**Background**

We maintain masts, avalanche barriers and huts in mountain country, and build our own field equipment. Much of the material is carried the last few hundred metres on foot or by hired helicopter. We need a battery-powered octocopter transport drone for these short lifts. Our crews bring it by trailer or van and repair it themselves.

**Goals**

- Lift 200 kg, slung or in a crate, with 3 minutes of hover over clear ground.
- Carry 95 kg routinely, with 5 minutes of hover and a take-off mass below 250 kg.
- With the routine load, stay controllable to a landing after losing any one rotor drive or one battery.
- Let one gloved person change a battery without tools. No battery may weigh over 25 kg.
- Refuse to start unless it is fully ready for flight.

**Constraints**

- Ready to fly: at most 4.8 × 4.8 m in plan, rotors included, and 950 mm high.
- On the trailer: at most 4.2 × 1.3 m, reached without tools.
- In the van: body at most 2.0 × 1.3 m and no loose piece over 1.7 m, again without tools.
- Crates are 600 × 400 mm and up to 300 mm high, and hang clear of the ground when it stands. Slung loads may spin.
- Landing with 200 kg on board at 1.2 m/s must leave no permanent damage.
- Rotor speed at most 3,700 rpm, for noise.
- Our chargers serve 88.8 V lithium batteries.
- Outdoor use in rain and dust, IP55.
- 60 craft a year.
- We have sheet-metal, machining, welding and assembly shops, and regular suppliers of castings, forgings, plastics, rubber, composites, surface treatment and electronics.

The designer's answer:

**What must be lifted**

The mass budget ready to fly is 115 kg. With aluminium decks the pieces come nearer 132 kg, an estimate until one is weighed, so I size with 132.

- Full load: 332 kg, 3,257 N, 407 N a rotor.
- Routine load: 227 kg, 2,227 N, 278 N a rotor.

**Eight rotors in one plane**

| Layout | Disc area | Result |
|---|---|---|
| Four coaxial pairs, 1.13 m | 4.0 m² | About 1.4 times the hover power of eight separate discs; under 3 minutes with 200 kg |
| Four coaxial pairs, 2.3 m, filling 4.8 m | 16.6 m² | Least power, but about twice the torque a motor; under a 950 mm top the lower discs turn some 550 mm above ground, beside people hooking on loads |
| Eight separate rotors, 1.13 m | 8.0 m² | Chosen |

Neighbouring discs clear each other by at least 150 mm. The two rotors of a corner turn the same way. Each drive leans 1° about its arm: rotor torque gives 57 mm of yaw moment per newton of thrust (23 N·m / 407 N), and the lean adds about 29 mm.

**Drive: needed against available**

| | Needed | Available |
|---|---|---|
| Hover with 200 kg | 23 N·m at 2,980 rpm | 24 N·m rated |
| Full thrust, 628 N | 35 N·m at 3,700 rpm | 40 N·m peak |
| Arm current, full-load hover | 95 A | plug and controller 150 A, fuse 175 A |

Direct drive avoids a gearbox at every rotor. The shaft runs in two 6004 bearings; thrust passes through the lower one into a shoulder of the base, not into the circlip. The bell's vanes draw air over the controller's fins and through the stator. That flow is still to be tested.

If a drive fails, its opposite, which turns the same way, can be shut down too. Two rotors of that hand must then balance four of the other, so they carry 2,227 / 4 = 557 N each, below 628 N. This takes about 31 N·m, above the rating, so the pilot lands at once. If 628 N is a sea-level figure, thinner air takes it below 557 N above about 1,200 m; work higher up needs a broader blade, and the buyer must say how high.

**Making 4.3 m fit a trailer**

Arms that fold down would strike the ground: they reach over 1.2 m from their hinges and sit 635 mm up. Folding back along the body, they meet the batteries. So each turns about a vertical pin under the canopy until it lies lengthwise, four forward and four aft. The end arms go first. For the van, plug, plunger, cotter and pin are pulled by hand and the arm slides out.

A side arm at full thrust loads its hinge with 628 N × 1.315 m = 826 N·m. The plates' mid-planes lie 93 mm apart, so each end of the pin takes 8.9 kN: 79 MPa of shear in 12 mm. The 50 × 44 mm carbon tube sees 628 × 1.28 / 4,912 mm³ = 164 MPa where it leaves the root.

A conical plunger draws the play out of the open joint. In the folded detent it stays 4.5 mm short of home. Its switch is open there, so a folded arm prevents arming. With no arm the plunger springs home and closes it, so the flight controller must also count the speed controllers; that check isn't in the model yet.

**A frame around two batteries**

One 60 Ah battery would weigh 37 kg, so there are two of 18.7 kg in parallel. Each drops between flared guides onto a touch-proof socket, held by one hand screw. A post stops a reversed battery before its contacts meet.

The wells weaken the upper deck. Two box beams, three bulkheads and the strip of deck left between the wells stiffen it against twist. Corner plates, 10 mm below and 5 mm above, carry the hinges.

**Cargo and landing**

The rack hangs on four ball-lock pins. A swivel eye takes slung loads; crates are strapped to the outer bars. With 1,960 N on the eye, the middle bar sees about 57 MPa at its drilled section, leaving the welded sleeve out.

The eye's lowest point is 386 mm above ground, so a 300 mm crate fits beneath it with 86 mm to spare. The eye hangs 76 mm below the bars, so a flat-topped crate strapped straight to them would meet it. A packing piece 85 mm high, a strip bent into a stirrup, is therefore welded under each outer bar and keeps the crate 9 mm below the eye. This leaves a 300 mm crate 386 + 76 − 85 − 300 = 77 mm above ground; the landing test must show that it stays clear while buffers and runners give. Foam buffers and springing runners take the landing: ½ × 332 × 1.2² = 239 J, against an estimated 300 to 350 J before a tube yields. If thrust is cut at touchdown, the weight adds 3,257 N × 0.037 m = 121 J over the buffers' stroke and more as the runners spring, so at least 360 J in all; the skids then need stronger tubes.

**Pieces and processes at 60 craft a year**

| Pieces | Material | Process and what it asks |
|---|---|---|
| Decks, corner plates, bulkheads, latch tracks | 7075-T6 | Laser-cut; threads and bores follow |
| Beams, rack rails and bars | 6061-T6 | Sawn box tube; rack welded, bars vented |
| Packing pieces | 5052-H32 | Laser-cut strip with two bends, welded to the rack |
| Roots, hub plates, leg clamps | 7075-T6 | Milled |
| Motor mount | 6061-T6 | Extruded; one section along its length |
| Motor base, bell | 6061-T6 | Turned, then milled |
| Pivot pin, rotor shaft | Stainless 420 | Turned, hardened, ground |
| Bushes, liners | Phosphor bronze | Turned |
| Busbars | Copper | Laser-cut, tinned |
| Skids | 6061-T6 | Tube bent in T4 temper, one radius, then aged to T6 |
| Canopy, belly cover | ASA | Thermoformed; draft and round edges |
| Louvres | PA12 | Printed, painted |
| Pods, lamp lenses, battery guides | ASA, PC, PA6-GF30 | Moulded; 480 of each a year carry a mould |

Arm tubes, blades, stators, magnet rings, controllers, batteries, contactors and most avionics are bought.

**Power and signals**

Each battery feeds the plus busbar through a 630 A fuse and its own contactor. The bars lie under the lower deck in a gasketed cover. Two 16 mm² leads and a signal cable run inside each arm, with a slack loop at the hinge. Two CAN buses take separate routes through the body, with a PWM wire to each controller behind them. The stop button opens both contactors.

**Assembly and service**

1. Fit lower corner plates, posts, sockets, beams and bulkheads to the lower deck, then close it with the upper deck and upper corner plates.
2. From below, add busbars, belly cover and skids. Avionics and canopy follow.
3. Slide in the bonded arms; build mount, motor and controller on each.
4. Close the pods, then fit propellers, rack and batteries.

A pod comes off without touching the motor. Two plugs and two screws then free the controller.

**Check against the brief**

| Target | Verdict |
|---|---|
| Lift 200 kg | Met by calculation: 8 × 628 N is 1.54 times the weight; to be flown |
| 3 min with 200 kg | 3.8 min: 57.4 kW at the shafts, 85% efficiency, 80% of 5.33 kWh; to be tested |
| 95 kg for 5 min | 6.5 min on the same basis, at 16 N·m and 2,500 rpm a rotor; to be tested |
| Take-off below 250 kg | 227 kg estimated; to be weighed |
| One drive lost, routine load | 557 of 628 N near sea level; missed above about 1,200 m until the blade is broader; to be tested |
| One battery lost, routine load | About 444 A through a 500 A contactor; to be tested |
| Battery change, 25 kg | Met: 18.7 kg, hand screw |
| No start unless ready | Folded arms are caught by the switch loops; the check for missing arms is still to be written, and all start checks to be tested |
| 4.8 × 4.8 m, 950 mm high | Met: 4.23 × 4.29 m, 852 mm over the buttons |
| Trailer 4.2 × 1.3 m | Met: 3.78 × 1.15 m |
| Van | Met: body 1.77 × 1.15 m, arms 1.51 m |
| Crates, spinning loads | Spinning loads met by the ball-bearing swivel; 300 mm crates hang 77 mm above ground before buffers and runners give; clearance under load and on landing to be tested |
| Landing at 1.2 m/s | Missed if thrust is cut at touchdown: at least 360 J against 300 to 350 J; stronger skids to be drawn and tested |
| 3,700 rpm, 88.8 V | Voltage met: 24S batteries, 88.8 V. At 55 rpm/V the motors could pass 3,700 rpm, so the controllers' speed limit must be set and tested |
| IP55 | To be tested; canopy and pods are vented, so each unit beneath is sealed itself |
| 60 a year | The processes suit it; shop hours and cost to be worked out |

**Weak spots**

- Endurance is short. This craft shuttles loads; it does not deliver over distance.
- With 200 kg there is no margin for a failed drive: 3,257 / 4 = 814 N exceeds 628 N. Such lifts stay over clear ground.
- The motors hover with 200 kg at 23 of their rated 24 N·m, on an estimated mass; a heat run must prove this before release.
- Because corner rotors share a hand, a yaw command twists the frame, and the twist works against it; how much yaw is left has still to be worked out.
- Hard landings bend the skids, so heavy slung loads are set down first.

design.py (build123d, millimetres) builds the pieces and their assembly, and ends with product, the parts list, where each made piece names the folder of its shop programs. Its other words: bodies: what moves as one, the first standing still; joins: how the copies of a body hold; joints: a tree, each at 0 in the pose drawn; stops: copies that meet at the end of a range; cables: drawn only; order: each copy with the way it comes from, and how far; show: about six seconds of the product at work; carries: the load of its use; yearly: how many are made in a year; spec: the ratings, loads, sizes and flows of such a product; drives: what moves each axis; tools: tool points with their payload; balances: it walks, flies, swims or balances. Part 1 of 4:

FILE: design.py
"""Transport drone: eight rotors on folding carbon arms, two packs, two skids and a quick-release rack."""

import math
from functools import cache

from build123d import *


def sin(angle):
    return math.sin(math.radians(angle))


def cos(angle):
    return math.cos(math.radians(angle))


def tan(angle):
    return math.tan(math.radians(angle))


def step(point, angle, ahead, left=0):
    """The point that lies so far ahead and to the left, looking along the angle."""
    return point[0] + ahead * cos(angle) - left * sin(angle), point[1] + ahead * sin(angle) + left * cos(angle)


def fourfold(*points):
    """Each point in all four quarters of the plan; one on a centre line comes twice."""
    return list(dict.fromkeys((sx * x, sy * y) for sx, sy in QUARTERS for x, y in points))


def ring_of(quarter):
    """The anticlockwise outline of which this is the front right quarter."""
    half = [*quarter, *[(-x, y) for x, y in quarter[::-1]]]
    return [*half, *[(-x, -y) for x, y in half]]


QUARTERS = [(1, 1), (1, -1), (-1, -1), (-1, 1)]
UP, DOWN = (Align.CENTER, Align.CENTER, Align.MIN), (Align.CENTER, Align.CENTER, Align.MAX)
PITCH = {3: 0.5, 4: 0.7, 5: 0.8, 6: 1, 8: 1.25, 12: 1.75, 16: 1.5}
CLEAR = {3: 3.4, 4: 4.5, 5: 5.5, 6: 6.6, 8: 9}
CORE = {3: 2.5, 4: 3.3, 5: 4.2, 6: 5, 8: 6.8, 16: 14.5}
LEAD_IN = 0.5

# ---- Axes
SIDE_ROTOR, SIDE_HEADING, END_ROTOR, END_HEADING = (1550, 645), 8.5, (655, 1580), 62
SIDE_LENGTH, SIDE_FOLD, END_LENGTH, END_FOLD = 1315, 80, 1125, 28  # hinges under the canopy
ARM_Z = 635
CANT = 1  # each drive leans about its arm, so that its thrust turns the craft the same way as its torque does
SIDE_HINGE, END_HINGE = step(SIDE_ROTOR, SIDE_HEADING, -SIDE_LENGTH), step(END_ROTOR, END_HEADING, -END_LENGTH)
BLADE_BOLT_R, BLADE_FOLD, BLADE_PARKED = 50, 107, 2

# ---- Arm, root and hinge
TUBE_D, TUBE_BORE, TUBE_TIP = 50, 44, 95
TUBE_WINDOW, TUBE_WINDOW_X, TUBE_WINDOW_R, SEAL_LIP = (24, 30), -60, 8, 1.5  # way out for the leads, shut by a grommet
DRAINS, TUBE_DRAIN_D = [(-56, 0), (60, 0)], 4  # through the bottom of tube and pod, on both sides of the mount
ROOT_NOSE, ROOT_TAIL, ROOT_W, ROOT_H, ROOT_BEVELS, ROOT_EDGE_R = 35, 70, 58, 81, (14, 11), 3
ROOT_BORE, ROOT_DEPTH, PIN_BOSS_D, BOSS_LEAD_IN = 50.3, 100, 28, 1
CROSS_PIN_D, CROSS_PIN_L = 6, 60  # ISO 8752 spring pin
PIN_D, PIN_L, PIN_PLAY, PIN_HEAD_D, PIN_HEAD_H, PIN_POINT = 12, 120, 0.05, 20, 12, 2
LINER_D, LINER_L, LINER_PLAY, LINER_WAY_D = 15, 80, 0.04, 16.5  # the tube's holes leave room to bond it canted either way
BUSH_D, BUSH_L, BUSH_FLANGE_D, BUSH_FLANGE_T, BUSH_PRESS = 18, 9, 25, 2, 0.04
KEEPER_D, KEEPER_L, COTTER_Z, COTTER_HOLE_D = 17, 22, 16, 4  # the lower bush stands out under its plate, and a cotter goes through it and the pin
COTTER_WIRE, COTTER_X, COTTER_EYE, COTTER_FLANK, COTTER_PRESS = 3.6, (-22, 46), 20, 35, 0.3  # DIN 11024 spring cotter 4
LOCK_X, LOCK_D, LOCK_CONE, LOCK_PLAY, LOCK_GAP = -55, 10, 6, 0.06, 1  # the spring wedges the pin's cone into its seat, so the joint has no play
LOCK_THREAD, LOCK_THREAD_L, LOCK_STROKE, LOCK_HEX_H, LOCK_BODY_L, LOCK_SWITCH_D = 16, 26, 8, 8, 46, 20  # indexing plunger M16x1.5
LOCK_BOSS_D, LOCK_SEAT_D, LOCK_SEAT_L, LOCK_SEAT_PRESS = 24, 15, 8, 0.04
TRACK_T, TRACK_W, TRACK_FOOT, TRACK_FOOT_X, TRACK_PLAY, TRACK_SCREWS = 6, 20, (54, 44), -48, 0.25, [(-30, -13), (-30, 13)]
TRACK_Z = -ROOT_W / 2 - TRACK_T
DETENT_D, DETENT_DEPTH = 9.5, 2.5
LOCK_FOLDED = LOCK_STROKE - LOCK_GAP - DETENT_DEPTH  # so far from home the plunger of a folded arm stays, and its switch is open
# An arm's leads: diameter, colour, y at the plugs, and y and z in the bundle and beside the pivot
ARM_LEADS = [(8.5, "red", 8, (4.6, 0), (12.5, 5)), (8.5, "black", -8, (-4.6, 0), (-12.5, 5)), (5, "white", 0, (0, 6), (10.5, 13))]
LAMP_LEADS, LAMP_LEAD_D, LEAD_X, LAMP_LEAD_X, LEAD_BEND_R = [("red", 1.5), ("black", -1.5)], 1.6, TUBE_WINDOW_X - 2, TUBE_WINDOW_X + 7, 28
BUNG_L, BUNG_LIP, BUNDLE_Z, RUBBER_PRESS, LOOP_R, LOOP_RISE, LOOP_AHEAD = 14, 2, 6, 0.8, 42, 32, 10
END_BOW = [(38, 0, 26, 35, 1.8), (-28, -8, 17, 40, -0.8)]  # from the plug and from the bung: ahead, aside, up, turn and slope

FLOOR_T, DECK_T, DECK_THREAD, DECK_GAP, LOWER_PLATE_T, UPPER_PLATE_T, OUTLINE_R = 2.5, 3, 3, 80, 10, 5, 12
UNDER_Z, DECK_Z = (ARM_Z + way * (FLOOR_T + DECK_GAP + DECK_T) / 2 for way in (-1, 1))
FLOOR_Z, CEILING_Z = UNDER_Z + FLOOR_T, DECK_Z - DECK_T
WEB_Z = FLOOR_Z + DECK_GAP / 2
KEEL_Z, PLATE_Z = UNDER_Z - LOWER_PLATE_T, DECK_Z + UPPER_PLATE_T
DECK_EDGE = [(238, 255), (304, 412), (302, 431), (226, 431), (198, 490), (198, 563), (105, 563), (105, 627)]  # cut back round the hinges
PLATE_EDGE = [(204, 255), *DECK_EDGE[:2], (298, 488), (172, 627), (78, 627), (44, 542), (140, 490), (172, 428), (204, 392)]
DECK_WINDOW, DECK_WINDOW_D, PLATE_WINDOW_R = (243, 386), 44, 10
LOWER_WINDOWS = [[(222, 342), (254, 342), (276, 396), (252, 424), (216, 424)]]
UPPER_WINDOWS = [*LOWER_WINDOWS, [(200, 490), (236, 474), (278, 480), (212, 553)], [(92, 540), (150, 504), (162, 530), (152, 556), (110, 560)]]
POST_D, POST_THREAD, TOMMY_D, SPIGOT_D, SPIGOT_L, SPIGOT_PLAY, SPIGOT_WAY_D = 16, 26, 4, 12, 7, 0.05, 12.1
STOP_X, STOP_GAP = -66, 0.05  # at its stop an arm is well within the 0.7 that the lock's cone draws in
STOP_OFF = (ROOT_W + POST_D) / 2 + STOP_GAP
STOP_POSTS = [step(SIDE_HINGE, SIDE_HEADING, STOP_X, STOP_OFF), step(END_HINGE, END_HEADING, STOP_X, STOP_OFF)]
CORNER_POSTS = [step(END_HINGE, END_HEADING + END_FOLD, 25, STOP_OFF), step(SIDE_HINGE, SIDE_HEADING + SIDE_FOLD, -32, -STOP_OFF), (181, 545)]  # the first two stop the folded arms
MIDDLE_POSTS = [(0, 475)]
HINGES = [SIDE_HINGE, END_HINGE]
LOCKS = [step(SIDE_HINGE, SIDE_HEADING, LOCK_X), step(END_HINGE, END_HEADING, LOCK_X)]
BEAM_X, BEAM_W, BEAM_WALL, BEAM_L, BEAM_SLEEVE_D, SLEEVE_PLAY = 220, 30, 2, 684, 14, 0.25
HANGER_Y, BEAM_END_Y, BEAM_MID_Y = 272, 322, 135
BEAM_BOLTS = [0, BEAM_MID_Y, HANGER_Y, BEAM_END_Y]
BULKHEAD_L, BULKHEAD_T, BULKHEAD_Y, BAYS, BAY_L, STRUT_W, TRUSS_R = 408, 8, (340, 0, -340), 5, 78, 4.5, 4
BULKHEAD_X, BULKHEAD_THREAD, BULKHEAD_BOSS = [BAY_L * (k - BAYS / 2) for k in range(BAYS + 1)], 11, (10, 17)

# ---- Packs
PACK_W, PACK_L, PACK_R, PACK_Y = 395, 235, 8, 212.5
PACK_H, PACK_FOOT, PACK_SEAT_D, WELL_GAP, PACK_SCREW_L, PACK_THREAD, PACK_TURNS = 234, 8, 20, 4, 250, 20, 8
PACK_NUT_D, PACK_NUT_SHANK, PACK_NUT_THREAD = 8.7, 1.4, 7.8  # self-clinching blind nut M6
PACKS, PACK_Z = [(0, PACK_Y), (0, -PACK_Y)], FLOOR_Z + PACK_FOOT
GUIDE_L, GUIDE_WALL, GUIDE_DRAFT, GUIDE_PLAY, GUIDE_SCREW, PEG_D, PEGS = 45, 2.4, 0.6, 0.6, (-14, -14), 5, [(-12, -34), (-34, -12)]
FLARE_Z, FLARE_H, FLARE_W = DECK_GAP + DECK_T + 10, 40, 10  # the guides' lead-in above the deck
GRIP_X, GRIP, GRIP_LIP, GRIP_UNDER = 100, (36, 130, 48), 14, 32  # a gloved hand reaches in and under the lip
KEY_POSTS, KEY_PLAY = [(185, y) for _, y in PACKS], 1.5  # a pack that is the wrong way round lands on this post, 27 above the contacts

# ---- Power distribution under the lower deck
BUS_X, BUS_W, BUS_T, BUS_DROP, BUS_JOG, BUS_TAB, FUSE_X = 50, 28, 3, 20, (245, 280), 20, 10
CONTACTOR_Y, SOCKET_Y, BLOCK_Y, TERMINAL_D, FLANGE_W = 45, 125, 385, 18, 36
SOCKET_BODY, SOCKET_PLAY, SHROUD_D, SHROUD_H, PACK_CONTACT_D, PACK_CONTACT_L = (90, 32, 24), 1, 26, 45, 18, 38
BUS_Z = UNDER_Z - BUS_DROP
SOCKET_X, CONTACTOR_X = (FUSE_X - BUS_X) / 2, (FUSE_X + BUS_X) / 2
SOCKET_EAR, CONTACTOR_EAR, BLOCK_EARS, CAMERA_EAR = 52, 41, (45, 22), 12
MINUS_X, ARM_FUSE_X, ARM_FUSE_SPAN, FUSE_NUT_D = 72, (-36, -12, 12, 36), 51, 10.5
FUSE_BAR_Y = BLOCK_Y - ARM_FUSE_SPAN
STAND_OFF_D, STAND_OFF_THREAD, STAND_OFF_AT = 15, 7, [(BUS_X, 175), (BUS_X, 305), (ARM_FUSE_X[0], 305)]  # they hold the plus bar 12 from the minus bar
OUTLET_Z, SIDE_OUTLET, END_OUTLET, BLOCK_BACK, BLOCK_FLANGE_W, BLOCK_H = 20, (56, -16), (31, 26), -38, 60, 36
BUS_SOCKETS, BUS_SOCKET_D, BUS_SOCKET_L = [(26, 13), (-26, 13)], 8, 7  # M8x1, one for each CAN bus
CONTACT_D, CONTACT_L, PLUG_H, PLUG_NOSE, PLUG_RIM = 8, 17, 20, 20, 3
ARM_PLUG, ESC_PLUG, PHASE_PLUG = (30, 44, (-12, 12)), (24, 44, (-12, 12)), (22, 54, (-17, 0, 17))  # length, width and where the power contacts lie

# ---- Avionics
HUB_AT, HUB_BOARD, HUB_HOLES, BOARD_T = (0, 392), (138, 80), (63, 34), 1.6
BOX, BOX_WALL, BOX_BOSS_H, BOX_EARS, LID_SCREWS, ENTRY, HUB_LEAD_D = (160, 94, 50), 2.5, 8, (87, 36), (74.5, 41.5), (72, 14), 4
PLUG_X, HUB_PLUGS = 48, {"converter": -31, "coil": -21, "stop": -12, "extra": -2, "block": 11.5, "pilot": 28}  # a row for each of the two channels
PILOT_AT, DAMPERS, DAMPER_H = (0, 488), (30, 28), 12
RADIO_AT, RADIO_EAR, CONVERTER_AT, CONVERTER_EAR, ANTENNAS = (-130, 385), 36, (48, -430), 44, [(-42, 608), (42, 608)]
RECEIVERS, CAMERA_AT, ALTIMETER_AT, ALTIMETER_EAR = [(0, 570), (0, -540)], (0, 604), (0, 545), 36
LANE, LANE_PITCH, CLIP_Y = (253, DECK_Z + 26), (7, 8), 200
LOCK_WAY, GROMMET_D = (125, 447), 22
MIDDLE_WAY, FRONT_WAY, REAR_WAY, NOSE_WAY = (96, 22), (128, 430), (6, -366), (-24, 547)
UPPER_WAYS = [MIDDLE_WAY, (MIDDLE_WAY[0], -MIDDLE_WAY[1]), FRONT_WAY, (-FRONT_WAY[0], FRONT_WAY[1]), REAR_WAY, NOSE_WAY]
LOWER_WAYS = [(0, 499), *fourfold(LOCK_WAY)]

# ---- Canopy: sizes from its rim
RIM_Z, CANOPY_H, CANOPY_WALL, CANOPY_DRAFT, GABLE, CREASE_R = 678, 172, 2.25, 4, 3, 8  # the arms' roots slide out under the rim
CANOPY_PLAN, NOSE_R, CORNER_R, TAIL_SAG = [(0, 761), (313, 528), (313, -484), (166, -646)], 200, 20, 9
BROW, WAIST, CHEEK, HIP = (156, 451, 164), (262, 160, 98), (310, 526, 38), (310, -275, 38)
ROOF_END, SHOULDER_END, HAUNCH, TAIL_SLOPE = (146, -332, 164), (205, -336, 128), (310, -484, 28), 10
NOSE_RIDGE, TAIL_RIDGE, TAIL_ROOF_END = [(141, 560, 126), (124, 668, 68)], [(192, -476, 112), (180, -615, 85)], (134, -640, 110)
HOOD, BLEND_R = [(451, 172), (585, 121), (716, 42)], 200
WINDOW, WINDOW_R = (402, 241), 11
VENT_LINES, VENT_W, VENT_R, VENT_WAVE = (-362, -437, -485, -530, -574, -608), (164, 212), 6, 3
LOUVRE_FLANGE, LOUVRE_WALL, LOUVRE_DEPTH, LOUVRE_FALL, LOUVRE_GAP, LOUVRE_SEAM = 10, 2.5, 15, 8, 5, 0.5
BUTTON_X, BUTTON_Y, BUTTON_D = (-100, 10, 80), 5, 16
BRACKET_T, BRACKET_W, BRACKET_L, BRACKET_H, BRACKET_HOLE_H, CLINCH_D = 3, 50, 102, 23, 15, 5.4

# ---- Belly cover
BELLY_PLAN, BELLY_RIM, BELLY_R = [(146, 356), (86, 416)], [(174, 372), (100, 446)], 30
BELLY_H, BELLY_WALL, BELLY_DRAFT, BELLY_EDGE_R, BELLY_ROOT_R, GASKET_T = 50, 2.1, 12, 16, 4, 3
BELLY_SCREWS = [*[(162, y) for y in (55, 165, 265, 358)], (93, 431), (0, 434)]
SHOULDER_D, SHOULDER_L, SHOULDER_THREAD, BELLY_HOLE_D = 4, 4, 4.5, 4.8  # DIN 923 M3x4: its shoulder sets the gasket's squeeze
GASKET_GAP = SHOULDER_L - BELLY_WALL

# ---- Landing gear
SKID_D, SKID_WALL, SKID_BEND_R, SKID_X, SKID_Y, KNEE = 40, 3, 100, 554, 970, (306, 545)
STUB_END, STUB_DROP = 136, 26
# Closed-cell buffers take 40 J each over 37 of stroke. They stand well in from the bends, so that the runners spring too: 300 to 350 J in all before a tube yields.
PAD_T, PAD_W, PAD_TOP_W, PAD_SADDLE, PAD_R, PAD_L, PAD_Y = 60, 40, 36, 8, 6, 200, 330
STUB_Z, SKID_Z = KEEL_Z - STUB_DROP, SKID_D / 2 + PAD_T
SKID_PATH = [(STUB_END, KNEE[1], STUB_Z), (*KNEE, STUB_Z), (SKID_X, SKID_Y, SKID_Z)]
SKID_PATH += [(x, -y, z) for x, y, z in SKID_PATH[::-1]]
CLAMP_X, CLAMP_T, CLAMP_W, CLAMP_SEAT, CLAMP_RING_D, CLAMP_SCREW_Y, CLAMP_R, SLIT = (152, 210), 20, 70, 15, 49, 28, 3.5, 2
CLAMP_SCREWS = [(x, KNEE[1] + way * CLAMP_SCREW_Y) for x in CLAMP_X for way in (-1, 1)]

# ---- Cargo rack
RACK_H, RAIL_W, RAIL_WALL, RAIL_L, BAR_W, BAR_WALL, RACK_BARS, RACK_SLACK = 50, 30, 2, 610, 40, 2.5, (0, -200, 200), 0.5
BAR_VENT_D, BAR_VENT_Y = 6, 190
EYE_SLEEVE_D, EYE_SLEEVE_BORE, EYE_SLEEVE_L, EYE_STUD_L, SWIVEL_H = 20, 13, 58, 78, 16
PACKING_L, PACKING_W, PACKING_H, PACKING_T = 240, 34, 85, 4  # the eye hangs 76 below the bars; the bars' vents stay open
HANGER_D, HANGER_L, HANGER_THREAD, HANGER_PIN_D, HANGER_PIN_L, RACK_PIN_D, RACK_PIN_GRIP, RACK_PLAY = 25, 70, 21, 20, 67, 8, 30, 0.2
RACK_Z, BAR_L = KEEL_Z - HANGER_L - RACK_SLACK - RACK_H / 2, 2 * BEAM_X - RAIL_W
EYE_Z = RACK_Z - EYE_SLEEVE_L / 2
RACK_PIN_DROP, RAIL_HOLE_D = HANGER_L + RACK_SLACK + RACK_H + RACK_PIN_D / 2, HANGER_PIN_D + 2 * RACK_SLACK

# ---- Drive: x outward along the arm, z from the tube's axis
MOUNT_X, MOUNT_TOP, SLEEVE_D, SLEEVE_BORE, LUG_W, LUG_Z, LUG_SCREW_Z = (-45, 55), 64, 56, 50.1, 20, -41, -34
TUNNEL_W, TUNNEL_Z, TUNNEL_WALL, RAIL_Y, WEB_W = 57, (30, 53), 2.5, (17, 31), 36
FIN_L, FIN_T, FIN_Z = 22, 2.2, [28.6 + 5.5 * k for k in range(5)]
LUG_SCREWS, MOUNT_PIN_X, ESC_SCREWS, ESC_THREAD = (-32, 40), 5, [(-23.5, 59), (23.5, 59)], 11
POD_SCREWS, POD_THREAD = [(45, RAIL_Y[1], 59.5), (-12, LUG_W / 2, LUG_SCREW_Z)], 8
MOTOR_PCD, PILOT_D, PILOT_H, PILOT_PLAY = 66, 48, 2, 0.05
MOTOR_SCREWS = [step((0, 0), 45 + 90 * k, MOTOR_PCD / 2) for k in range(4)]
BASE_D, BASE_T, BASE_HUB_D, BASE_TOP, BASE_BORE = 82, 7, 50, 128, 37
SPOKES, SPOKE, SPOKE_R = 4, [(29, 20), (60, 20)], 5.5  # radius and width at two places; air passes between the spokes of base and stator
BEARING_D, BEARING_OD, BEARING_W, BEARING_PRESS, SHAFT_PRESS, LOWER_BEARING_Z, WAVE_H = 20, 42, 12, 0.02, 0.01, 74, 2.5  # 6004-2RS C3
CIRCLIP_D, CIRCLIP_T, CIRCLIP_GROOVE = 44.5, 1.75, 1.85  # DIN 472 for a 42 bore
UPPER_BEARING_Z, STATOR_Z = BASE_TOP - BEARING_W, MOUNT_TOP + BASE_T
STATOR_D, STATOR_WEB, STACK_Z, SLOTS, POLES, AIR_GAP, MAGNET_T = 127.6, 8, (80, 122), 36, 42, 0.7, 3
BELL_D, RING_Z, BELL_UNDER, BELL_TOP, BELL_BOSS_D, BELL_BLEND = 140, (78, 138), 129.5, 154, 68, 1.5
RING_BORE = STATOR_D + 2 * (AIR_GAP + MAGNET_T)
VANES, VANE, VENT_TOP, VENT_R, RELIEF_R, RELIEF_Z, NUT_WAY_D = 8, [(36, 4), (90, 15)], 151.5, 7.5, (16, 54), 141, 20  # the blades' nuts reach through the bell's top
RING_SCREWS, RING_SCREW_Z, RING_SCREW_R, RING_THREAD = 4, 134, BELL_D / 2 - 0.25, 9
SHAFT_HEAD_D, SHAFT_HEAD_T, SHAFT_PLAY, SHAFT_THREAD, SHAFT_BORE, SHAFT_BORE_L, SPACER_D = 26, 4, 0.04, 19, 12, 58, 25
KEY_W, KEY_L, KEY_Z, KEY_DEPTH, KEYWAY_TO = 6, 20, 146, 3.5, 12.8  # DIN 6885 A
HUB_Z, HUB_SPIGOT_D, HUB_SPIGOT_H, CAP_D, CAP_T = 160.5, 32, 4, 28, 7
SHAFT_TOP = HUB_Z + HUB_SPIGOT_H - 1

# ---- Propeller
HUB_T, HUB_RING_D, HUB_NECK_W, HUB_LUG_D, HUB_BOSS_D, HUB_FILLET, HUB_THREAD = 6, 46, 24, 15, 12, 3.5, 12
HUB_SCREWS = [(sx * 20, sy * 18) for sx, sy in QUARTERS]
BLADE_BOLT_D, BLADE_BOLT_L, BLADE_THREAD, NUT_WASHER_T = 10, 25, 13, 1.6  # ISO 7379 screw; its shoulder is shorter than the hub, so the nut sets the friction
BLADE_ROOT_D, BLADE_ROOT_T, WASHER_T, BLADE_PLAY = 34, 11, 1.5, 0.2
HUB_GAP = BLADE_ROOT_T + 2 * WASHER_T
BLADE_Z, HUB_TOP = HUB_Z + HUB_T + HUB_GAP / 2, HUB_Z + 2 * HUB_T + HUB_GAP
BLADE_BUSH_D, BLADE_BUSH_L, BLADE_EDGE_R, BLADE_EDGE_T, CAMBER = 14, 13.4, 2, 1, 0.05
LEADING_EDGE, SHANK_L = 16.5, 32
SPAR = [(60, (-1, 1.2), 27, 9, 8), (95, (-2, 3.2), 16, 4.2, 16)]  # the solid shank runs out inside the aerofoil: x, middle, width, thickness and pitch
# Stations from the blade's bolt: x and trailing edge; then thickness, pitch and rise
BLADE = [(30, 15.5, 8, 0, 0), (60, 31, 8, 8, 0), (90, 43, 7.5, 16, 1), (120, 52, 7, 19, 2.5), (150, 55, 6.5, 19, 4.5), (180, 52, 6.5, 18, 7), (210, 48, 6.5, 17, 9.5)]
BLADE_TIP = (515, 16, 3.2, 10, 27)
BLADE += [tuple(a + (b - a) * k / 10 for a, b in zip(BLADE[-1], BLADE_TIP)) for k in range(1, 11)]

# ---- Pod and lamp
POD_X, POD_R, POD_NECK, POD_TIP, POD_BLEND = 14, 72, [(-108, 34), (-30, 49)], [(104, 30), (58, 55)], 40
POD_WALL, POD_DRAFT, POD_SEAM, POD_EDGE_R, POD_PLAY, POD_WELL_D = 1.8, 1, 0.15, 5, 0.6, 10.5
POD_TOP, POD_KEEL, POD_MOUTH_R = RING_Z[0] - 1, -45, 66  # the top closes up to the magnet ring, so that the bell's fan draws its air over the fins
POD_SIDE = [(POD_NECK[0][0], -33), (-72, POD_KEEL), (72, POD_KEEL), (POD_TIP[0][0], -35), (POD_TIP[0][0], 42), (76, POD_TOP), (-75, POD_TOP), (POD_NECK[0][0], 38)]  # heights
POD_BILGE, DRAIN_D = [(26, POD_KEEL), (POD_R + 6, -14)], 6
COLLAR_L, COLLAR_H = 16, 1
DUCT, DUCT_AT, DUCT_R, DUCT_WALL, DUCT_Y = (72, 32), (-3, FIN_Z[2]), 4, 2, TUNNEL_W / 2 + TUNNEL_WALL + FIN_L + 1.5  # leads outside air in between the fins
POD_INLETS, POD_INLET = [(DUCT_AT[0], z) for z in (13, 66)], (64, 7)  # more air for the stator
LENS_SKIRT, LENS_WALL, LENS_L, LENS_D, LENS_BORE, LENS_R, CUSHION_T = 14, 2, 23, 49, 50.4, 7, 6
LENS_X = POD_TIP[0][0] - POD_WALL - (LENS_BORE / 2 + LENS_WALL) * tan(POD_DRAFT) - LENS_WALL
LAMP_D, LAMP_SCREW_R, LAMP_X, LAMP_BOSS_D, LAMP_PILOT_D, LAMP_PILOT_L = 40, 14, 8, 6, 2.4, 9

# ---- Turned outlines (radius, z), anticlockwise from the bore
POST_PROFILE = [(0, 0), (POST_D / 2 - LEAD_IN, 0), (POST_D / 2, LEAD_IN)]
SPIGOT_R = (SPIGOT_D - SPIGOT_PLAY) / 2
STOP_POST_PROFILE = [(0, -SPIGOT_L), (SPIGOT_R - LEAD_IN, -SPIGOT_L), (SPIGOT_R, LEAD_IN - SPIGOT_L), (SPIGOT_R, 0), (POST_D / 2, 0)]
POST_PROFILE, STOP_POST_PROFILE = ([*end, *[(r, DECK_GAP - z) for r, z in end[::-1]]] for end in (POST_PROFILE, STOP_POST_PROFILE))


def lead_in(r, z, dr, dz, size=LEAD_IN):
    """The two ends of a chamfer at a corner: first the one on the end face, then the one on the round face."""
    return [(r + dr * size, z), (r, z + dz * size)]


LINER_R = (LINER_D - LINER_PLAY) / 2
LINER_END = [*lead_in(PIN_D / 2, -LINER_L / 2, 1, 1)[::-1], *lead_in(LINER_R, -LINER_L / 2, -1, 1)]
LINER_PROFILE = [*LINER_END, *[(r, -z) for r, z in LINER_END[::-1]]]
BUSH_R = (BUSH_D + BUSH_PRESS) / 2
BUSH_FLANGE = [*lead_in(PIN_D / 2, -BUSH_FLANGE_T, 1, 1)[::-1], (BUSH_FLANGE_D / 2, -BUSH_FLANGE_T), (BUSH_FLANGE_D / 2, 0), (BUSH_R, 0), (BUSH_R, BUSH_L - LEAD_IN)]
BUSH_PROFILE = [*BUSH_FLANGE, (BUSH_R - LEAD_IN, BUSH_L), *lead_in(PIN_D / 2, BUSH_L, 1, -1)]
KEEPER_PROFILE = [*BUSH_FLANGE, (KEEPER_D / 2, BUSH_L), *lead_in(KEEPER_D / 2, KEEPER_L, -1, -1)[::-1], *lead_in(PIN_D / 2, KEEPER_L, 1, -1)]
PIN_R = (PIN_D - PIN_PLAY) / 2
PIN_PROFILE = [(0, -PIN_HEAD_H), *lead_in(PIN_HEAD_D / 2, -PIN_HEAD_H, -1, 1, 1), (PIN_HEAD_D / 2, 0), *lead_in(PIN_R, 0, 1, 1),
               *lead_in(PIN_R, PIN_L, -1, -1, PIN_POINT)[::-1], (0, PIN_L)]
HANGER_END = -HANGER_L - HANGER_PIN_L
HANGER_PROFILE = [(0, HANGER_END), *lead_in(HANGER_PIN_D / 2, HANGER_END, -1, 1, 2), (HANGER_PIN_D / 2, -HANGER_L), (HANGER_D / 2, -HANGER_L),
                  *lead_in(HANGER_D / 2, 0, -1, -1)[::-1], (0, 0)]
BASE_FOOT, PILOT_R, BASE_HUB_R, SEAT_R = MOUNT_TOP - PILOT_H, (PILOT_D - PILOT_PLAY) / 2, (BASE_HUB_D - PILOT_PLAY) / 2, BEARING_OD / 2
TIGHT_R = SEAT_R - BEARING_PRESS / 2
BASE_OUTSIDE = [*lead_in(PILOT_R, BASE_FOOT, -1, 1), (PILOT_R, MOUNT_TOP), (BASE_D / 2, MOUNT_TOP), (BASE_D / 2, STATOR_Z), (BASE_HUB_R, STATOR_Z),
                *lead_in(BASE_HUB_R, BASE_TOP, -1, -1, 1)[::-1]]
BASE_INSIDE = [*lead_in(SEAT_R, BASE_TOP, 1, -1), (SEAT_R, UPPER_BEARING_Z - WAVE_H), (BASE_BORE / 2, UPPER_BEARING_Z - WAVE_H),
               (BASE_BORE / 2, LOWER_BEARING_Z + BEARING_W), (TIGHT_R, LOWER_BEARING_Z + BEARING_W), *lead_in(TIGHT_R, BASE_FOOT, 1, 1)[::-1]]
SHAFT_FOOT, SHAFT_R, JOURNAL_R = LOWER_BEARING_Z - SHAFT_HEAD_T, (BEARING_D - SHAFT_PLAY) / 2, (BEARING_D + SHAFT_PRESS) / 2
SHAFT_PROFILE = [(0, SHAFT_FOOT), (SHAFT_HEAD_D / 2, SHAFT_FOOT), (SHAFT_HEAD_D / 2, LOWER_BEARING_Z), (JOURNAL_R, LOWER_BEARING_Z), (JOURNAL_R, BASE_TOP - LEAD_IN),
                 (SHAFT_R, BASE_TOP), *lead_in(SHAFT_R, SHAFT_TOP, -1, -1, 1)[::-1], (0, SHAFT_TOP)]
SPACER_L, SPACER_BORE = UPPER_BEARING_Z - LOWER_BEARING_Z - BEARING_W, BEARING_D + 0.25
BELL_SEAT_R, HUB_SPIGOT_R, SPIGOT_TOP = (RING_BORE - PILOT_PLAY) / 2, (HUB_SPIGOT_D - PILOT_PLAY) / 2, HUB_Z + HUB_SPIGOT_H
BELL_LOWER = [(SPACER_D / 2, BASE_TOP), (SPACER_D / 2, BELL_UNDER), *lead_in(BELL_SEAT_R, BELL_UNDER, -1, 1), (BELL_SEAT_R, RING_Z[1]), (BELL_D / 2, RING_Z[1])]
BELL_UPPER = [*lead_in(BELL_D / 2, BELL_TOP, -1, -1, 1.5)[::-1], (BELL_BOSS_D / 2 + BELL_BLEND, BELL_TOP), (BELL_BOSS_D / 2, BELL_TOP + BELL_BLEND),
              (BELL_BOSS_D / 2, HUB_Z), (HUB_SPIGOT_R, HUB_Z), *lead_in(HUB_SPIGOT_R, SPIGOT_TOP, -1, -1)[::-1]]
BELL_BORE = [(BEARING_D / 2, SPIGOT_TOP), *lead_in(BEARING_D / 2, BASE_TOP, 1, 1)[::-1]]
CAP_PROFILE = [(CLEAR[8] / 2, 0), (CAP_D / 2, 0), *lead_in(CAP_D / 2, CAP_T, -1, -1, 1.5)[::-1], (CLEAR[8] / 2, CAP_T)]


# ---- Features that many pieces share
def level(z):
    return Plane.XY.offset(z)


def underside(z):
    """The plane at z, looking down; a spot (x, y) on it lies at x, -y."""
    return Plane((0, 0, z), x_dir=(1, 0, 0), z_dir=(0, 0, -1))


def cheek(y):
    """The plane at y, looking outward; a spot (x, z) on it lies at x, -z on the left and at x, z on the right."""
    return Plane((0, y, 0), x_dir=(1, 0, 0), z_dir=(0, math.copysign(1, y), 0))


def holes(plane, spots, d, depth):
    """Round holes from the plane into the piece that is being built."""
    with Locations(*[plane * Pos(spot) for spot in spots]):
        Cylinder(d / 2, depth, align=DOWN, mode=Mode.SUBTRACT)


def tapped(plane, spots, d, depth):
    """Blind threads, drilled three pitches deeper."""
    holes(plane, spots, d, depth)
    holes(plane, spots, CORE[d], depth + 3 * PITCH[d])


def outline(points, radius=0, plane=Plane.XY):
    """A polygon on a plane, with round corners."""
    with BuildSketch(plane) as sketch:
        area = sum(a[0] * b[1] - b[0] * a[1] for a, b in zip(points, [*points[1:], points[0]]))
        Polygon(*(points if area > 0 else points[::-1]), align=None)
        if radius:
            fillet(sketch.vertices(), radius)
    return sketch.sketch


def turned(profile):
    """Revolves (radius, z) points about Z into the piece that is being built."""
    revolve(outline(profile, plane=Plane.XZ), Axis.Z)


def creases(solid, above=-1000):
    """The edges at which two faces meet at an angle."""
    normals = {}
    for face in solid.faces():
        for edge in face.edges():
            normals.setdefault(edge, []).append(face.normal_at(edge @ 0.5))
    return [edge for edge, both in normals.items() if len(both) == 2 and edge.center().Z > above and both[0].get_angle(both[1]) > 1]


# ---- Canopy, louvres and belly
def facet(a, b, c):
    normal = (Vector(b) - Vector(a)).cross(Vector(c) - Vector(a)).normalized()
    return Plane(a, z_dir=normal if normal.Z > 0 else -normal)


def flank(apex, foot, ridge, inset):
    """The section of a flank that runs flat from the waist, rounds the line from apex to foot, and follows the ridge."""
    plane = Plane(apex, z_dir=Vector(foot) - Vector(apex))
    waist, middle, end, below = (Vector(*tuple(plane.to_local_coords(Vector(p)))[:2]) for p in (WAIST, *ridge, Vector(apex) - (0, 0, 1)))
    with BuildSketch(plane) as section:
        with BuildLine():
            arc = ThreePointArc((0, 0), middle, end)
            ahead, behind, down = end + (arc % 1) * 400, waist * 5, below.normalized() * 1500
            Polyline(end, ahead, ahead + down, behind + down, behind, (0, 0))
        make_face()
        fillet(section.vertices().sort_by_distance((0, 0, 0))[0], BLEND_R)
        if inset:
            offset(amount=-inset)
    return section.sketch


ROOF = Plane((0, 0, CANOPY_H), x_dir=(cos(GABLE), 0, -sin(GABLE)), z_dir=(sin(GABLE), 0, cos(GABLE)))
TAIL_ROOF = Plane((0, *ROOF_END[1:]), x_dir=(1, 0, 0), z_dir=(0, -sin(TAIL_SLOPE), cos(TAIL_SLOPE)))


@cache
def canopy_body(inset, below=0):
    """The canopy as a solid, inset from its skin and carried on below its rim."""
    tail = CANOPY_PLAN[-1]
    with BuildPart() as body:
        with BuildSketch(level(-below)) as plan:
            with BuildLine():
                Polyline(*CANOPY_PLAN[:0:-1], *[(-x, y) for x, y in CANOPY_PLAN])
                ThreePointArc((-tail[0], tail[1]), (0, tail[1] + TAIL_SAG), tail)
            make_face()
            corners = plan.vertices().sort_by(Axis.Y)
            fillet(corners[:-1], CORNER_R)
            fillet(plan.vertices().sort_by(Axis.Y)[-1], NOSE_R)
            if inset or below:
                offset(amount=below * tan(CANOPY_DRAFT) - inset / cos(CANOPY_DRAFT))
        extrude(amount=CANOPY_H + below, taper=CANOPY_DRAFT)
        split(bisect_by=Plane.YZ, keep=Keep.TOP)
        for plane in (ROOF, TAIL_ROOF, facet(BROW, WAIST, ROOF_END), facet(ROOF_END, SHOULDER_END, TAIL_ROOF_END), facet(WAIST, CHEEK, HIP)):
            split(bisect_by=plane.offset(-inset), keep=Keep.BOTTOM)
        extrude(flank(BROW, CHEEK, NOSE_RIDGE, inset), 1500, both=True, mode=Mode.INTERSECT)
        extrude(flank(SHOULDER_END, HAUNCH, TAIL_RIDGE, inset), 1500, both=True, mode=Mode.INTERSECT)
        with BuildSketch(Plane(ROOF.origin, x_dir=(0, 1, 0), z_dir=ROOF.x_dir)):
            with BuildLine():
                hood = ThreePointArc(*[(y, z - CANOPY_H) for y, z in HOOD])
                top, tip = hood @ 0 - (hood % 0) * 100, hood @ 1 + (hood % 1) * 100
                Polyline(hood @ 1, tip, (tip.X, -400), (-800, -400), (-800, top.Y), top, hood @ 0)
            make_face()
            if inset:
                offset(amount=-inset)
        extrude(amount=400, both=True, mode=Mode.INTERSECT)
        mirror(about=Plane.YZ)
        fillet(creases(body.part, 1 - below), CREASE_R - inset)
    return body.part


def vent_corners(grow=0):
    ends = [(VENT_W[0] / 2 + grow, VENT_LINES[0] + grow), (VENT_W[1] / 2 + grow, VENT_LINES[-1] - grow)]
    return [*ends, *[(-x, y) for x, y in ends[::-1]]]


def canopy_windows():
    """The two pack openings and the vent, in plan."""
    with BuildSketch() as windows:
        with Locations(*PACKS):
            RectangleRounded(*WINDOW, WINDOW_R)
        add(outline(vent_corners(), VENT_R))
    return windows.sketch


def skirt_x(z):
    """Half the canopy's width inside, at a height over the floor."""
    return CANOPY_PLAN[1][0] - CANOPY_WALL / cos(CANOPY_DRAFT) - (z - RIM_Z) * tan(CANOPY_DRAFT)


BRACKET_AT = [Location((sx * skirt_x(z), y, z), (0, 0, 90 - 90 * sx)) for sx in (1, -1) for y, z in ((-BEAM_END_Y, PLATE_Z), (0, DECK_Z), (BEAM_END_Y, PLATE_Z))]
BRACKET_HOLE = Rot(0, -CANOPY_DRAFT, 0) * Pos(0, 0, BRACKET_HOLE_H) * Rot(0, 90, 0)
CANOPY_SCREW_AT = [at * BRACKET_HOLE * Pos(0, 0, CANOPY_WALL) for at in BRACKET_AT]
BUTTON_AT = [Location((x, BUTTON_Y, RIM_Z + CANOPY_H - abs(x) * tan(GABLE)), (0, math.copysign(GABLE, x), 0)) for x in BUTTON_X]
CANOPY_HOLES = [(Pos(0, 0, -RIM_Z) * at, d) for places, d in ((CANOPY_SCREW_AT, 6), (BUTTON_AT, BUTTON_D + 0.5)) for at in places]


def make_canopy():
    with BuildPart() as canopy:
        add(canopy_body(0))
        add(canopy_body(CANOPY_WALL, 10), mode=Mode.SUBTRACT)
        extrude(canopy_windows(), CANOPY_H + 1, dir=(0, 0, 1), mode=Mode.SUBTRACT)
        for at, d in CANOPY_HOLES:
            holes(Plane(at).offset(2), [(0, 0)], d, CANOPY_WALL + 4)
    return canopy.part


LOUVRE_AT = Pos(0, 0, RIM_Z) * TAIL_ROOF.offset(-CANOPY_WALL).location


def on_slope(y):
    return (y - ROOF_END[1] - CANOPY_WALL * sin(TAIL_SLOPE)) / cos(TAIL_SLOPE)


def louvre_frame(grow, z=0):
    return outline([(x, on_slope(y)) for x, y in vent_corners(grow)], VENT_R + grow, level(z))


def slat_edge(y):
    """The points of a slat's wavy edge."""
    return [((VENT_W[1] / 2 + LOUVRE_FLANGE) * k / 4, y + VENT_WAVE * cos(120 * k)) for k in range(-4, 5)]


def under_slats(drop):
    """All that lies under the five slats, from so far beneath their upper faces."""
    with BuildPart() as room:
        for front, rear in zip(map(on_slope, VENT_LINES), map(on_slope, VENT_LINES[1:])):
            chord = front - rear - LOUVRE_GAP
            for down in (0, LOUVRE_DEPTH):
                spread = (down + 2 * drop) * tan(4)
                with BuildSketch(Plane((0, rear, -LOUVRE_WALL - drop - down), x_dir=(1, 0, 0), z_dir=(0, LOUVRE_FALL / chord, 1))):
                    with BuildLine():
                        back, ahead = (Spline(*slat_edge(y)) for y in (-spread, chord + spread))
                        Line(back @ 0, ahead @ 0)
                        Line(back @ 1, ahead @ 1)
                    make_face()
            loft()
    return room.part


def louvre_ways():
    """The room over the slats, with the gaps between them."""
    with BuildPart() as ways:
        extrude(louvre_frame(0), -LOUVRE_DEPTH, taper=1)
        add(under_slats(0), mode=Mode.SUBTRACT)
    return ways.part


def make_front_louvre(way=1):
    """Slats in a frame that is bonded under the vent; printed and painted, in two parts that meet in the second gap"""
    with BuildPart() as hollow:
        extrude(louvre_frame(0, -LOUVRE_DEPTH), LOUVRE_DEPTH, taper=1)
        add(under_slats(LOUVRE_WALL), mode=Mode.INTERSECT)
    with BuildPart() as panel:
        extrude(louvre_frame(LOUVRE_FLANGE), -LOUVRE_WALL)
        extrude(louvre_frame(LOUVRE_WALL), -LOUVRE_DEPTH, taper=1)
        add([louvre_ways(), hollow.part], mode=Mode.SUBTRACT)
        with BuildSketch():
            with BuildLine():
                seam = Spline(*slat_edge(on_slope(VENT_LINES[2]) - LOUVRE_GAP / 2 + way * LOUVRE_SEAM / 2))
                Polyline(seam @ 0, seam @ 0 + (0, way * 200), seam @ 1 + (0, way * 200), seam @ 1)
            make_face()
        extrude(amount=2 * LOUVRE_DEPTH, both=True, mode=Mode.INTERSECT)
    return panel.part


def make_rear_louvre():
    return make_front_louvre(-1)


def make_canopy_bracket():
    lean = Vector(-sin(CANOPY_DRAFT), cos(CANOPY_DRAFT))
    tip, heel = lean * BRACKET_H, Vector(-BRACKET_T / tan(45 - CANOPY_DRAFT / 2), BRACKET_T)
    with BuildPart() as bracket:
        with BuildSketch(Plane.XZ) as side:
            Polygon((-BRACKET_L, 0), (0, 0), tip, tip + Vector(-lean.Y, lean.X) * BRACKET_T, heel, (-BRACKET_L, BRACKET_T), align=None)
            fillet(side.vertices().sort_by_distance(heel)[0], BRACKET_T)
            fillet(side.vertices().sort_by_distance((0, 0, 0))[0], 2 * BRACKET_T)
        extrude(amount=BRACKET_W / 2, both=True)
        with BuildSketch(), Locations((BEAM_X - skirt_x(DECK_Z), 0)):
            SlotCenterToCenter(2, CLEAR[8])
        extrude(amount=BRACKET_T, mode=Mode.SUBTRACT)
        holes(Plane(BRACKET_HOLE), [(0, 0)], CLINCH_D, BRACKET_T)
    return bracket.part


def belly_body(inset, rim):
    """The belly cover's dome on a slab with the given outline, upside down; the slab's top is the flange's face."""
    face = BELLY_WALL - inset
    with BuildPart() as body:
        with BuildSketch(level(face)):
            add(outline(ring_of(BELLY_PLAN), BELLY_R))
            if inset:
                offset(amount=inset * (tan(BELLY_DRAFT) - 1 / cos(BELLY_DRAFT)))
        extrude(amount=BELLY_H - BELLY_WALL, taper=BELLY_DRAFT)
        fillet(body.faces().sort_by(Axis.Z)[-1].edges(), BELLY_EDGE_R - inset)
        extrude(Pos(0, 0, face) * rim, -BELLY_WALL)
        fillet(body.faces().filter_by(Plane.XY).sort_by(Axis.Z)[1].inner_wires()[0].edges(), BELLY_ROOT_R + inset)
    return body.part


def belly_rim():
    return outline(ring_of(BELLY_RIM), BELLY_R)


def make_belly_cover():
    with BuildPart() as cover:
        add(belly_body(0, belly_rim()))
        add(belly_body(BELLY_WALL, belly_rim()), mode=Mode.SUBTRACT)
        holes(level(BELLY_WALL), fourfold(*BELLY_SCREWS), BELLY_HOLE_D, BELLY_WALL)
    return cover.part


def make_belly_gasket():
    with BuildPart() as gasket:
        with BuildSketch():
            add(belly_rim())
            add(offset(outline(ring_of(BELLY_PLAN), BELLY_R), BELLY_ROOT_R, mode=Mode.PRIVATE), mode=Mode.SUBTRACT)
            with Locations(*fourfold(*BELLY_SCREWS)):
                Circle(SHOULDER_D / 2, mode=Mode.SUBTRACT)
        extrude(amount=GASKET_T)
    return gasket.part


# ---- Centre frame
def pair(at, dx, dy=0):
    return [(at[0] - dx, at[1] - dy), (at[0] + dx, at[1] + dy)]


def around(at, half):
    return [(at[0] + sx * half[0], at[1] + sy * half[1]) for sx, sy in QUARTERS]


GUIDE_AT = [Location((sx * PACK_W / 2, y + sy * PACK_L / 2, FLOOR_Z), (0, 0, -90 * k)) for y in (PACK_Y, -PACK_Y) for k, (sx, sy) in enumerate(QUARTERS)]
SOCKETS, CONTACTORS, BLOCKS = ([(x, y), (x, -y)] for x, y in ((SOCKET_X, SOCKET_Y), (CONTACTOR_X, CONTACTOR_Y), (0, BLOCK_Y)))
CONVERTERS = [CONVERTER_AT, (-CONVERTER_AT[0], CONVERTER_AT[1])]
PACK_TERMINALS = [(x, way * y) for way in (1, -1) for x, y in ((-BUS_X, SOCKET_Y), (BUS_X, CONTACTOR_Y), (FUSE_X, SOCKET_Y), (FUSE_X, CONTACTOR_Y))]
TERMINALS = [*PACK_TERMINALS, *pair((-MINUS_X, 0), 0, BLOCK_Y)]
FUSE_NUTS, FUSE_POSTS = ([(x, way * y) for way in (1, -1) for x in ARM_FUSE_X] for y in (FUSE_BAR_Y, BLOCK_Y))
FLOOR_SCREWS = [*[spot for places, ear in ((SOCKETS, SOCKET_EAR), (CONTACTORS, CONTACTOR_EAR), ([CAMERA_AT], CAMERA_EAR)) for at in places for spot in pair(at, ear)],
                *[spot for at in BLOCKS for spot in around(at, BLOCK_EARS)]]
DECK_SCREWS = [*pair(RADIO_AT, RADIO_EAR), *[spot for at in CONVERTERS for spot in pair(at, 0, CONVERTER_EAR)], *around(HUB_AT, BOX_EARS)]
GUIDE_SCREWS, GUIDE_PEGS = ([tuple((at * Pos(spot)).position)[:2] for at in GUIDE_AT for spot in spots] for spots in ([GUIDE_SCREW], PEGS))
BULKHEAD_SCREWS, STAND_OFFS = [(x, y) for y in BULKHEAD_Y for x in BULKHEAD_X], [(x, way * y) for way in (1, -1) for x, y in STAND_OFF_AT]
LOWER_TAPS = [*fourfold(*BELLY_SCREWS), *pair(ALTIMETER_AT, ALTIMETER_EAR), *GUIDE_SCREWS]
UPPER_TAPS = [*DECK_SCREWS, *around(PILOT_AT, DAMPERS)]


def deck_sketch():
    """What both decks share: outline, windows, and holes for posts, beams and bulkheads."""
    with BuildSketch() as deck:
        add(outline(ring_of(DECK_EDGE), OUTLINE_R))
        for spots, d in ((fourfold(DECK_WINDOW), DECK_WINDOW_D), (fourfold(*CORNER_POSTS, *MIDDLE_POSTS, *[(BEAM_X, y) for y in BEAM_BOLTS]), CLEAR[8]), (BULKHEAD_SCREWS, CLEAR[5])):
            with Locations(*spots):
                Circle(d / 2, mode=Mode.SUBTRACT)
    return deck.sketch


def lower_deck_sketch():
    with BuildSketch() as deck:
        add(deck_sketch())
        for spots, d in ((fourfold(*LOCKS), LOCK_THREAD + 2), (PACK_TERMINALS, TERMINAL_D + 8), (FLOOR_SCREWS + STAND_OFFS, CLEAR[4]), (GUIDE_PEGS, PEG_D + 0.5),
                         (LOWER_WAYS, GROMMET_D), (KEY_POSTS + ANTENNAS, CLEAR[8])):
            with Locations(*spots):
                Circle(d / 2, mode=Mode.SUBTRACT)
        with Locations(*BLOCKS):
            SlotCenterToCenter(2 * MINUS_X, TERMINAL_D + 8, mode=Mode.SUBTRACT)
    return deck.sketch


def upper_deck_sketch():
    """Between the two wells it is unbroken, and takes the shear when the frame is twisted; a contactor comes out through its pack's well."""
    with BuildSketch() as deck:
        add(deck_sketch())
        with Locations(*PACKS):
            RectangleRounded(PACK_W + 2 * WELL_GAP, PACK_L + 2 * WELL_GAP, PACK_R + WELL_GAP, mode=Mode.SUBTRACT)
        for spots, d in ((RECEIVERS, CLEAR[8]), (UPPER_WAYS, GROMMET_D)):
            with Locations(*spots):
                Circle(d / 2, mode=Mode.SUBTRACT)
    return deck.sketch

def make_lower_deck():
    with BuildPart() as deck:
        extrude(lower_deck_sketch(), FLOOR_T)
        holes(level(FLOOR_T), LOWER_TAPS, DECK_THREAD, FLOOR_T)
        holes(level(FLOOR_T), fourfold(*STOP_POSTS), SPIGOT_WAY_D, FLOOR_T)
        holes(level(FLOOR_T), PACKS, PACK_NUT_D, FLOOR_T)
    return deck.part


def make_upper_deck():
    with BuildPart() as deck:
        extrude(upper_deck_sketch(), DECK_T)
        holes(level(DECK_T), UPPER_TAPS, DECK_THREAD, DECK_T)
        holes(level(DECK_T), fourfold(*STOP_POSTS), SPIGOT_WAY_D, DECK_T)
    return deck.part


def bulkhead_sketch():
    """A truss of crossed struts, with a boss for a screw wherever they meet an edge."""
    rise = DECK_GAP - 2 * STRUT_W
    slant, diagonal = math.degrees(math.atan2(rise, BAY_L)), math.hypot(rise, BAY_L)
    with BuildSketch() as windows:
        Rectangle(BULKHEAD_L - 2 * STRUT_W, rise)
        with GridLocations(BAY_L, 0, BAYS, 1):
            for way in (1, -1):
                Rectangle(diagonal, STRUT_W, rotation=way * slant, mode=Mode.SUBTRACT)
        with GridLocations(BAY_L, DECK_GAP - BULKHEAD_BOSS[1], BAYS + 1, 2):
            Rectangle(*BULKHEAD_BOSS, mode=Mode.SUBTRACT)
        offset(amount=-TRUSS_R, kind=Kind.INTERSECTION)
        offset(amount=TRUSS_R)
    with BuildSketch() as wall:
        Rectangle(BULKHEAD_L, DECK_GAP)
        add(windows.sketch, mode=Mode.SUBTRACT)
    return wall.sketch


def make_bulkhead():
    """Screwed to both decks, it closes the frame's box against twist."""
    with BuildPart() as wall:
        extrude(bulkhead_sketch(), BULKHEAD_T)
        for side in (1, -1):
            tapped(cheek(side * DECK_GAP / 2), [(x, -side * BULKHEAD_T / 2) for x in BULKHEAD_X], 5, BULKHEAD_THREAD)
    return wall.part


def plate_sketch(windows):
    with BuildSketch() as plate:
        add(outline(PLATE_EDGE, OUTLINE_R))
        for corners in windows:
            add(outline(corners, PLATE_WINDOW_R), mode=Mode.SUBTRACT)
        with Locations(*CORNER_POSTS, (BEAM_X, HANGER_Y), (BEAM_X, BEAM_END_Y)):
            Circle(CLEAR[8] / 2, mode=Mode.SUBTRACT)
    return plate.sketch


def make_upper_corner_plate(thick=UPPER_PLATE_T, windows=UPPER_WINDOWS):
    """Carries the bushes of two arms; turned over, it serves the opposite hand."""
    with BuildPart() as plate:
        extrude(plate_sketch(windows), thick)
        holes(level(thick), HINGES, BUSH_D, thick)
        holes(level(thick), STOP_POSTS, SPIGOT_D, thick)
    return plate.part


def make_lower_corner_plate():
    with BuildPart() as plate:
        add(make_upper_corner_plate(LOWER_PLATE_T, LOWER_WINDOWS))
        holes(level(LOWER_PLATE_T), LOCKS, LOCK_THREAD, LOWER_PLATE_T)
        holes(level(LOWER_PLATE_T), CLAMP_SCREWS, 6, LOWER_PLATE_T)
    return plate.part


def make_spacer_post(profile=POST_PROFILE):
    """A tommy bar through its middle holds it while its screws are tightened."""
    with BuildPart() as post:
        turned(profile)
        tapped(underside(profile[0][1]), [(0, 0)], 8, POST_THREAD)
        tapped(level(profile[-1][1]), [(0, 0)], 8, POST_THREAD)
        holes(Plane.YZ.offset(POST_D / 2), [(0, DECK_GAP / 2)], TOMMY_D, POST_D)
    return post.part


def make_stop_post():
    """Its spigots set the two corner plates in line; its side stops the arm."""
    return make_spacer_post(STOP_POST_PROFILE)


def box_section(w, h, wall, length):
    """Extrudes a box tube along Y into the piece that is being built."""
    with BuildSketch(Plane.XZ) as section:
        Rectangle(w, h)
        Rectangle(w - 2 * wall, h - 2 * wall, mode=Mode.SUBTRACT)
    extrude(section.sketch, length / 2, both=True)


def make_beam():
    with BuildPart() as beam:
        box_section(BEAM_W, DECK_GAP, BEAM_WALL, BEAM_L)
        holes(level(DECK_GAP / 2), fourfold(*[(0, y) for y in BEAM_BOLTS]), BEAM_SLEEVE_D + SLEEVE_PLAY, DECK_GAP)
    return beam.part


def make_beam_sleeve():
    """Stands in the beam round each bolt, so that the bolt can't crush it."""
    return make_ring(BEAM_SLEEVE_D, CLEAR[8], DECK_GAP)


def funnel(grow, bottom):
    """A corner of the room that a pack passes through, grown by so much: upright between the decks, and flared above them."""
    with BuildPart() as corner:
        with BuildSketch(), Locations((-GUIDE_L, -GUIDE_L)):
            Rectangle(2 * GUIDE_L, 2 * GUIDE_L, align=Align.MIN)
        extrude(amount=FLARE_Z + FLARE_H, taper=-GUIDE_DRAFT)
    with BuildPart() as room:
        with BuildSketch(level(bottom)), Locations((-GUIDE_L, -GUIDE_L)):
            RectangleRounded(2 * (GUIDE_L + grow), 2 * (GUIDE_L + grow), PACK_R + grow)
        extrude(amount=FLARE_Z - bottom, taper=-GUIDE_DRAFT)
        extrude(room.faces().sort_by(Axis.Z)[-1], FLARE_H, taper=-math.degrees(math.atan(FLARE_W / FLARE_H)))
        add(corner.part, mode=Mode.INTERSECT)
    return room.part


def guide_room():
    """What lies over the guide: the pack's corner, and the seat and hole of the screw."""
    with BuildPart() as room:
        add(funnel(GUIDE_PLAY, PACK_FOOT))
        for d, bottom in ((7, EAR_T), (CLEAR[3], 0)):
            with BuildSketch(level(bottom)), Locations(GUIDE_SCREW):
                Circle(d / 2)
            extrude(amount=PACK_FOOT - bottom, taper=-GUIDE_DRAFT)
    return room.part


def guide_body():
    with BuildPart() as body:
        add(funnel(GUIDE_PLAY + GUIDE_WALL, 0))
        with BuildSketch():
            add(Face(body.faces().sort_by(Axis.Z)[0].outer_wire().offset_2d(-GUIDE_WALL)))
            with Locations(*PEGS):
                Circle(PEG_D / 2, mode=Mode.SUBTRACT)
            with Locations(GUIDE_SCREW):
                Circle(3.5 + GUIDE_WALL, mode=Mode.SUBTRACT)
        extrude(amount=PACK_FOOT - GUIDE_WALL, taper=1, mode=Mode.SUBTRACT)
        with Locations(*PEGS):
            Cylinder(PEG_D / 2, FLOOR_T - 0.2, align=DOWN)
        chamfer(body.edges().group_by(Axis.Z)[0], LEAD_IN)
    return body.part


def make_pack_guide():
    """A corner of the pack's well, with a foot for the pack; two pegs locate it and a screw holds it down."""
    with BuildPart() as guide:
        add(guide_body())
        add(guide_room(), mode=Mode.SUBTRACT)
    return guide.part


def plus_bar_sketch():
    """From the contactors to a cross bar at each end, which feeds four arm fuses and has a tab at its tip for a stand-off."""
    half, (tab_x, tab_y) = BUS_W / 2, STAND_OFF_AT[-1]
    tip, heel, foot = tab_x - BUS_TAB / 2, tab_x + BUS_TAB / 2, tab_y - BUS_TAB / 2
    end = [(BUS_X + half, FUSE_BAR_Y + half), (tip, FUSE_BAR_Y + half), (tip, foot), (heel, foot), (heel, FUSE_BAR_Y - half), (BUS_X - half, FUSE_BAR_Y - half)]
    with BuildSketch() as bar:
        add(outline([*end, *[(x, -y) for x, y in end[::-1]]], 5))
        for spots, d in ((pair((BUS_X, 0), 0, CONTACTOR_Y), CLEAR[8]), (STAND_OFFS, CLEAR[4])):
            with Locations(*spots):
                Circle(d / 2, mode=Mode.SUBTRACT)
    return bar.sketch


def minus_bar_sketch():
    """From the sockets to the outlet blocks; it steps aside for the cross bars."""
    middle = [(-BUS_X, BUS_JOG[0]), (-MINUS_X, BUS_JOG[1]), (-MINUS_X, BLOCK_Y + BUS_W / 2)]
    end = [*[(x + BUS_W / 2, y) for x, y in middle], *[(x - BUS_W / 2, y) for x, y in middle[::-1]]]
    with BuildSketch() as bar:
        add(outline([*end, *[(x, -y) for x, y in end[::-1]]], 5))
        with Locations(*[(x, y) for x, y in TERMINALS if x < 0]):
            Circle(CLEAR[8] / 2, mode=Mode.SUBTRACT)
    return bar.sketch


def make_plus_busbar():
    with BuildPart() as bar:
        extrude(plus_bar_sketch(), BUS_T)
        holes(level(BUS_T), FUSE_NUTS, FUSE_NUT_D, BUS_T)
    return bar.part


def make_minus_busbar():
    with BuildPart() as bar:
        extrude(minus_bar_sketch(), BUS_T)
    return bar.part


def make_hub_board():
    with BuildPart() as board:
        with BuildSketch():
            Rectangle(*HUB_BOARD)
        extrude(amount=BOARD_T)
        holes(level(BOARD_T), around((0, 0), HUB_HOLES), 3.2, BOARD_T)
    return board.part


# ---- Landing gear and rack
def make_skid():
    with BuildPart() as skid:
        with BuildLine():
            FilletPolyline(*SKID_PATH, radius=SKID_BEND_R)
        with BuildSketch(Plane(SKID_PATH[0], z_dir=(1, 0, 0))):
            Circle(SKID_D / 2)
            Circle(SKID_D / 2 - SKID_WALL, mode=Mode.SUBTRACT)
        sweep()
    return skid.part


def pad_sketch():
    top = PAD_SADDLE - SKID_D / 2
    with BuildSketch() as section:
        Polygon((-PAD_W / 2, -SKID_Z), (PAD_W / 2, -SKID_Z), (PAD_W / 2, -SKID_Z + PAD_T / 2), (PAD_TOP_W / 2, top), (-PAD_TOP_W / 2, top), (-PAD_W / 2, -SKID_Z + PAD_T / 2), align=None)
        fillet(section.vertices().group_by(Axis.Y)[0], PAD_R)
        Circle(SKID_D / 2, mode=Mode.SUBTRACT)
    return section.sketch


def make_skid_pad():
    with BuildPart() as pad:
        extrude(pad_sketch(), PAD_L / 2, both=True)
    return pad.part


def clamp_sketch():
    with BuildSketch() as clamp:
        with Locations((0, (STUB_DROP - CLAMP_SEAT) / 2)):
            RectangleRounded(CLAMP_W, STUB_DROP + CLAMP_SEAT, 1.5)
        Circle(CLAMP_RING_D / 2)
        fillet([v for v in clamp.vertices() if abs(v.Y + CLAMP_SEAT) < 0.01 and abs(v.X) < CLAMP_RING_D / 2], CLAMP_R)
    return clamp.sketch


def make_leg_clamp():
    """Both screws hold it to the corner plate; the one across the slit also draws it shut."""
    with BuildPart() as clamp:
        extrude(clamp_sketch(), CLAMP_T / 2, both=True)
        holes(level(CLAMP_T / 2), [(0, 0)], SKID_D, CLAMP_T)
        chamfer([e for e in clamp.edges().filter_by(GeomType.CIRCLE) if abs(e.radius - SKID_D / 2) < 0.01], LEAD_IN)
        holes(Plane.XZ.offset(CLAMP_SEAT), pair((0, 0), CLAMP_SCREW_Y), CLEAR[6], CLAMP_SEAT + STUB_DROP)
        with Locations((CLAMP_W / 2, 0)):
            Box(CLAMP_W, SLIT, CLAMP_T, mode=Mode.SUBTRACT)
    return clamp.part
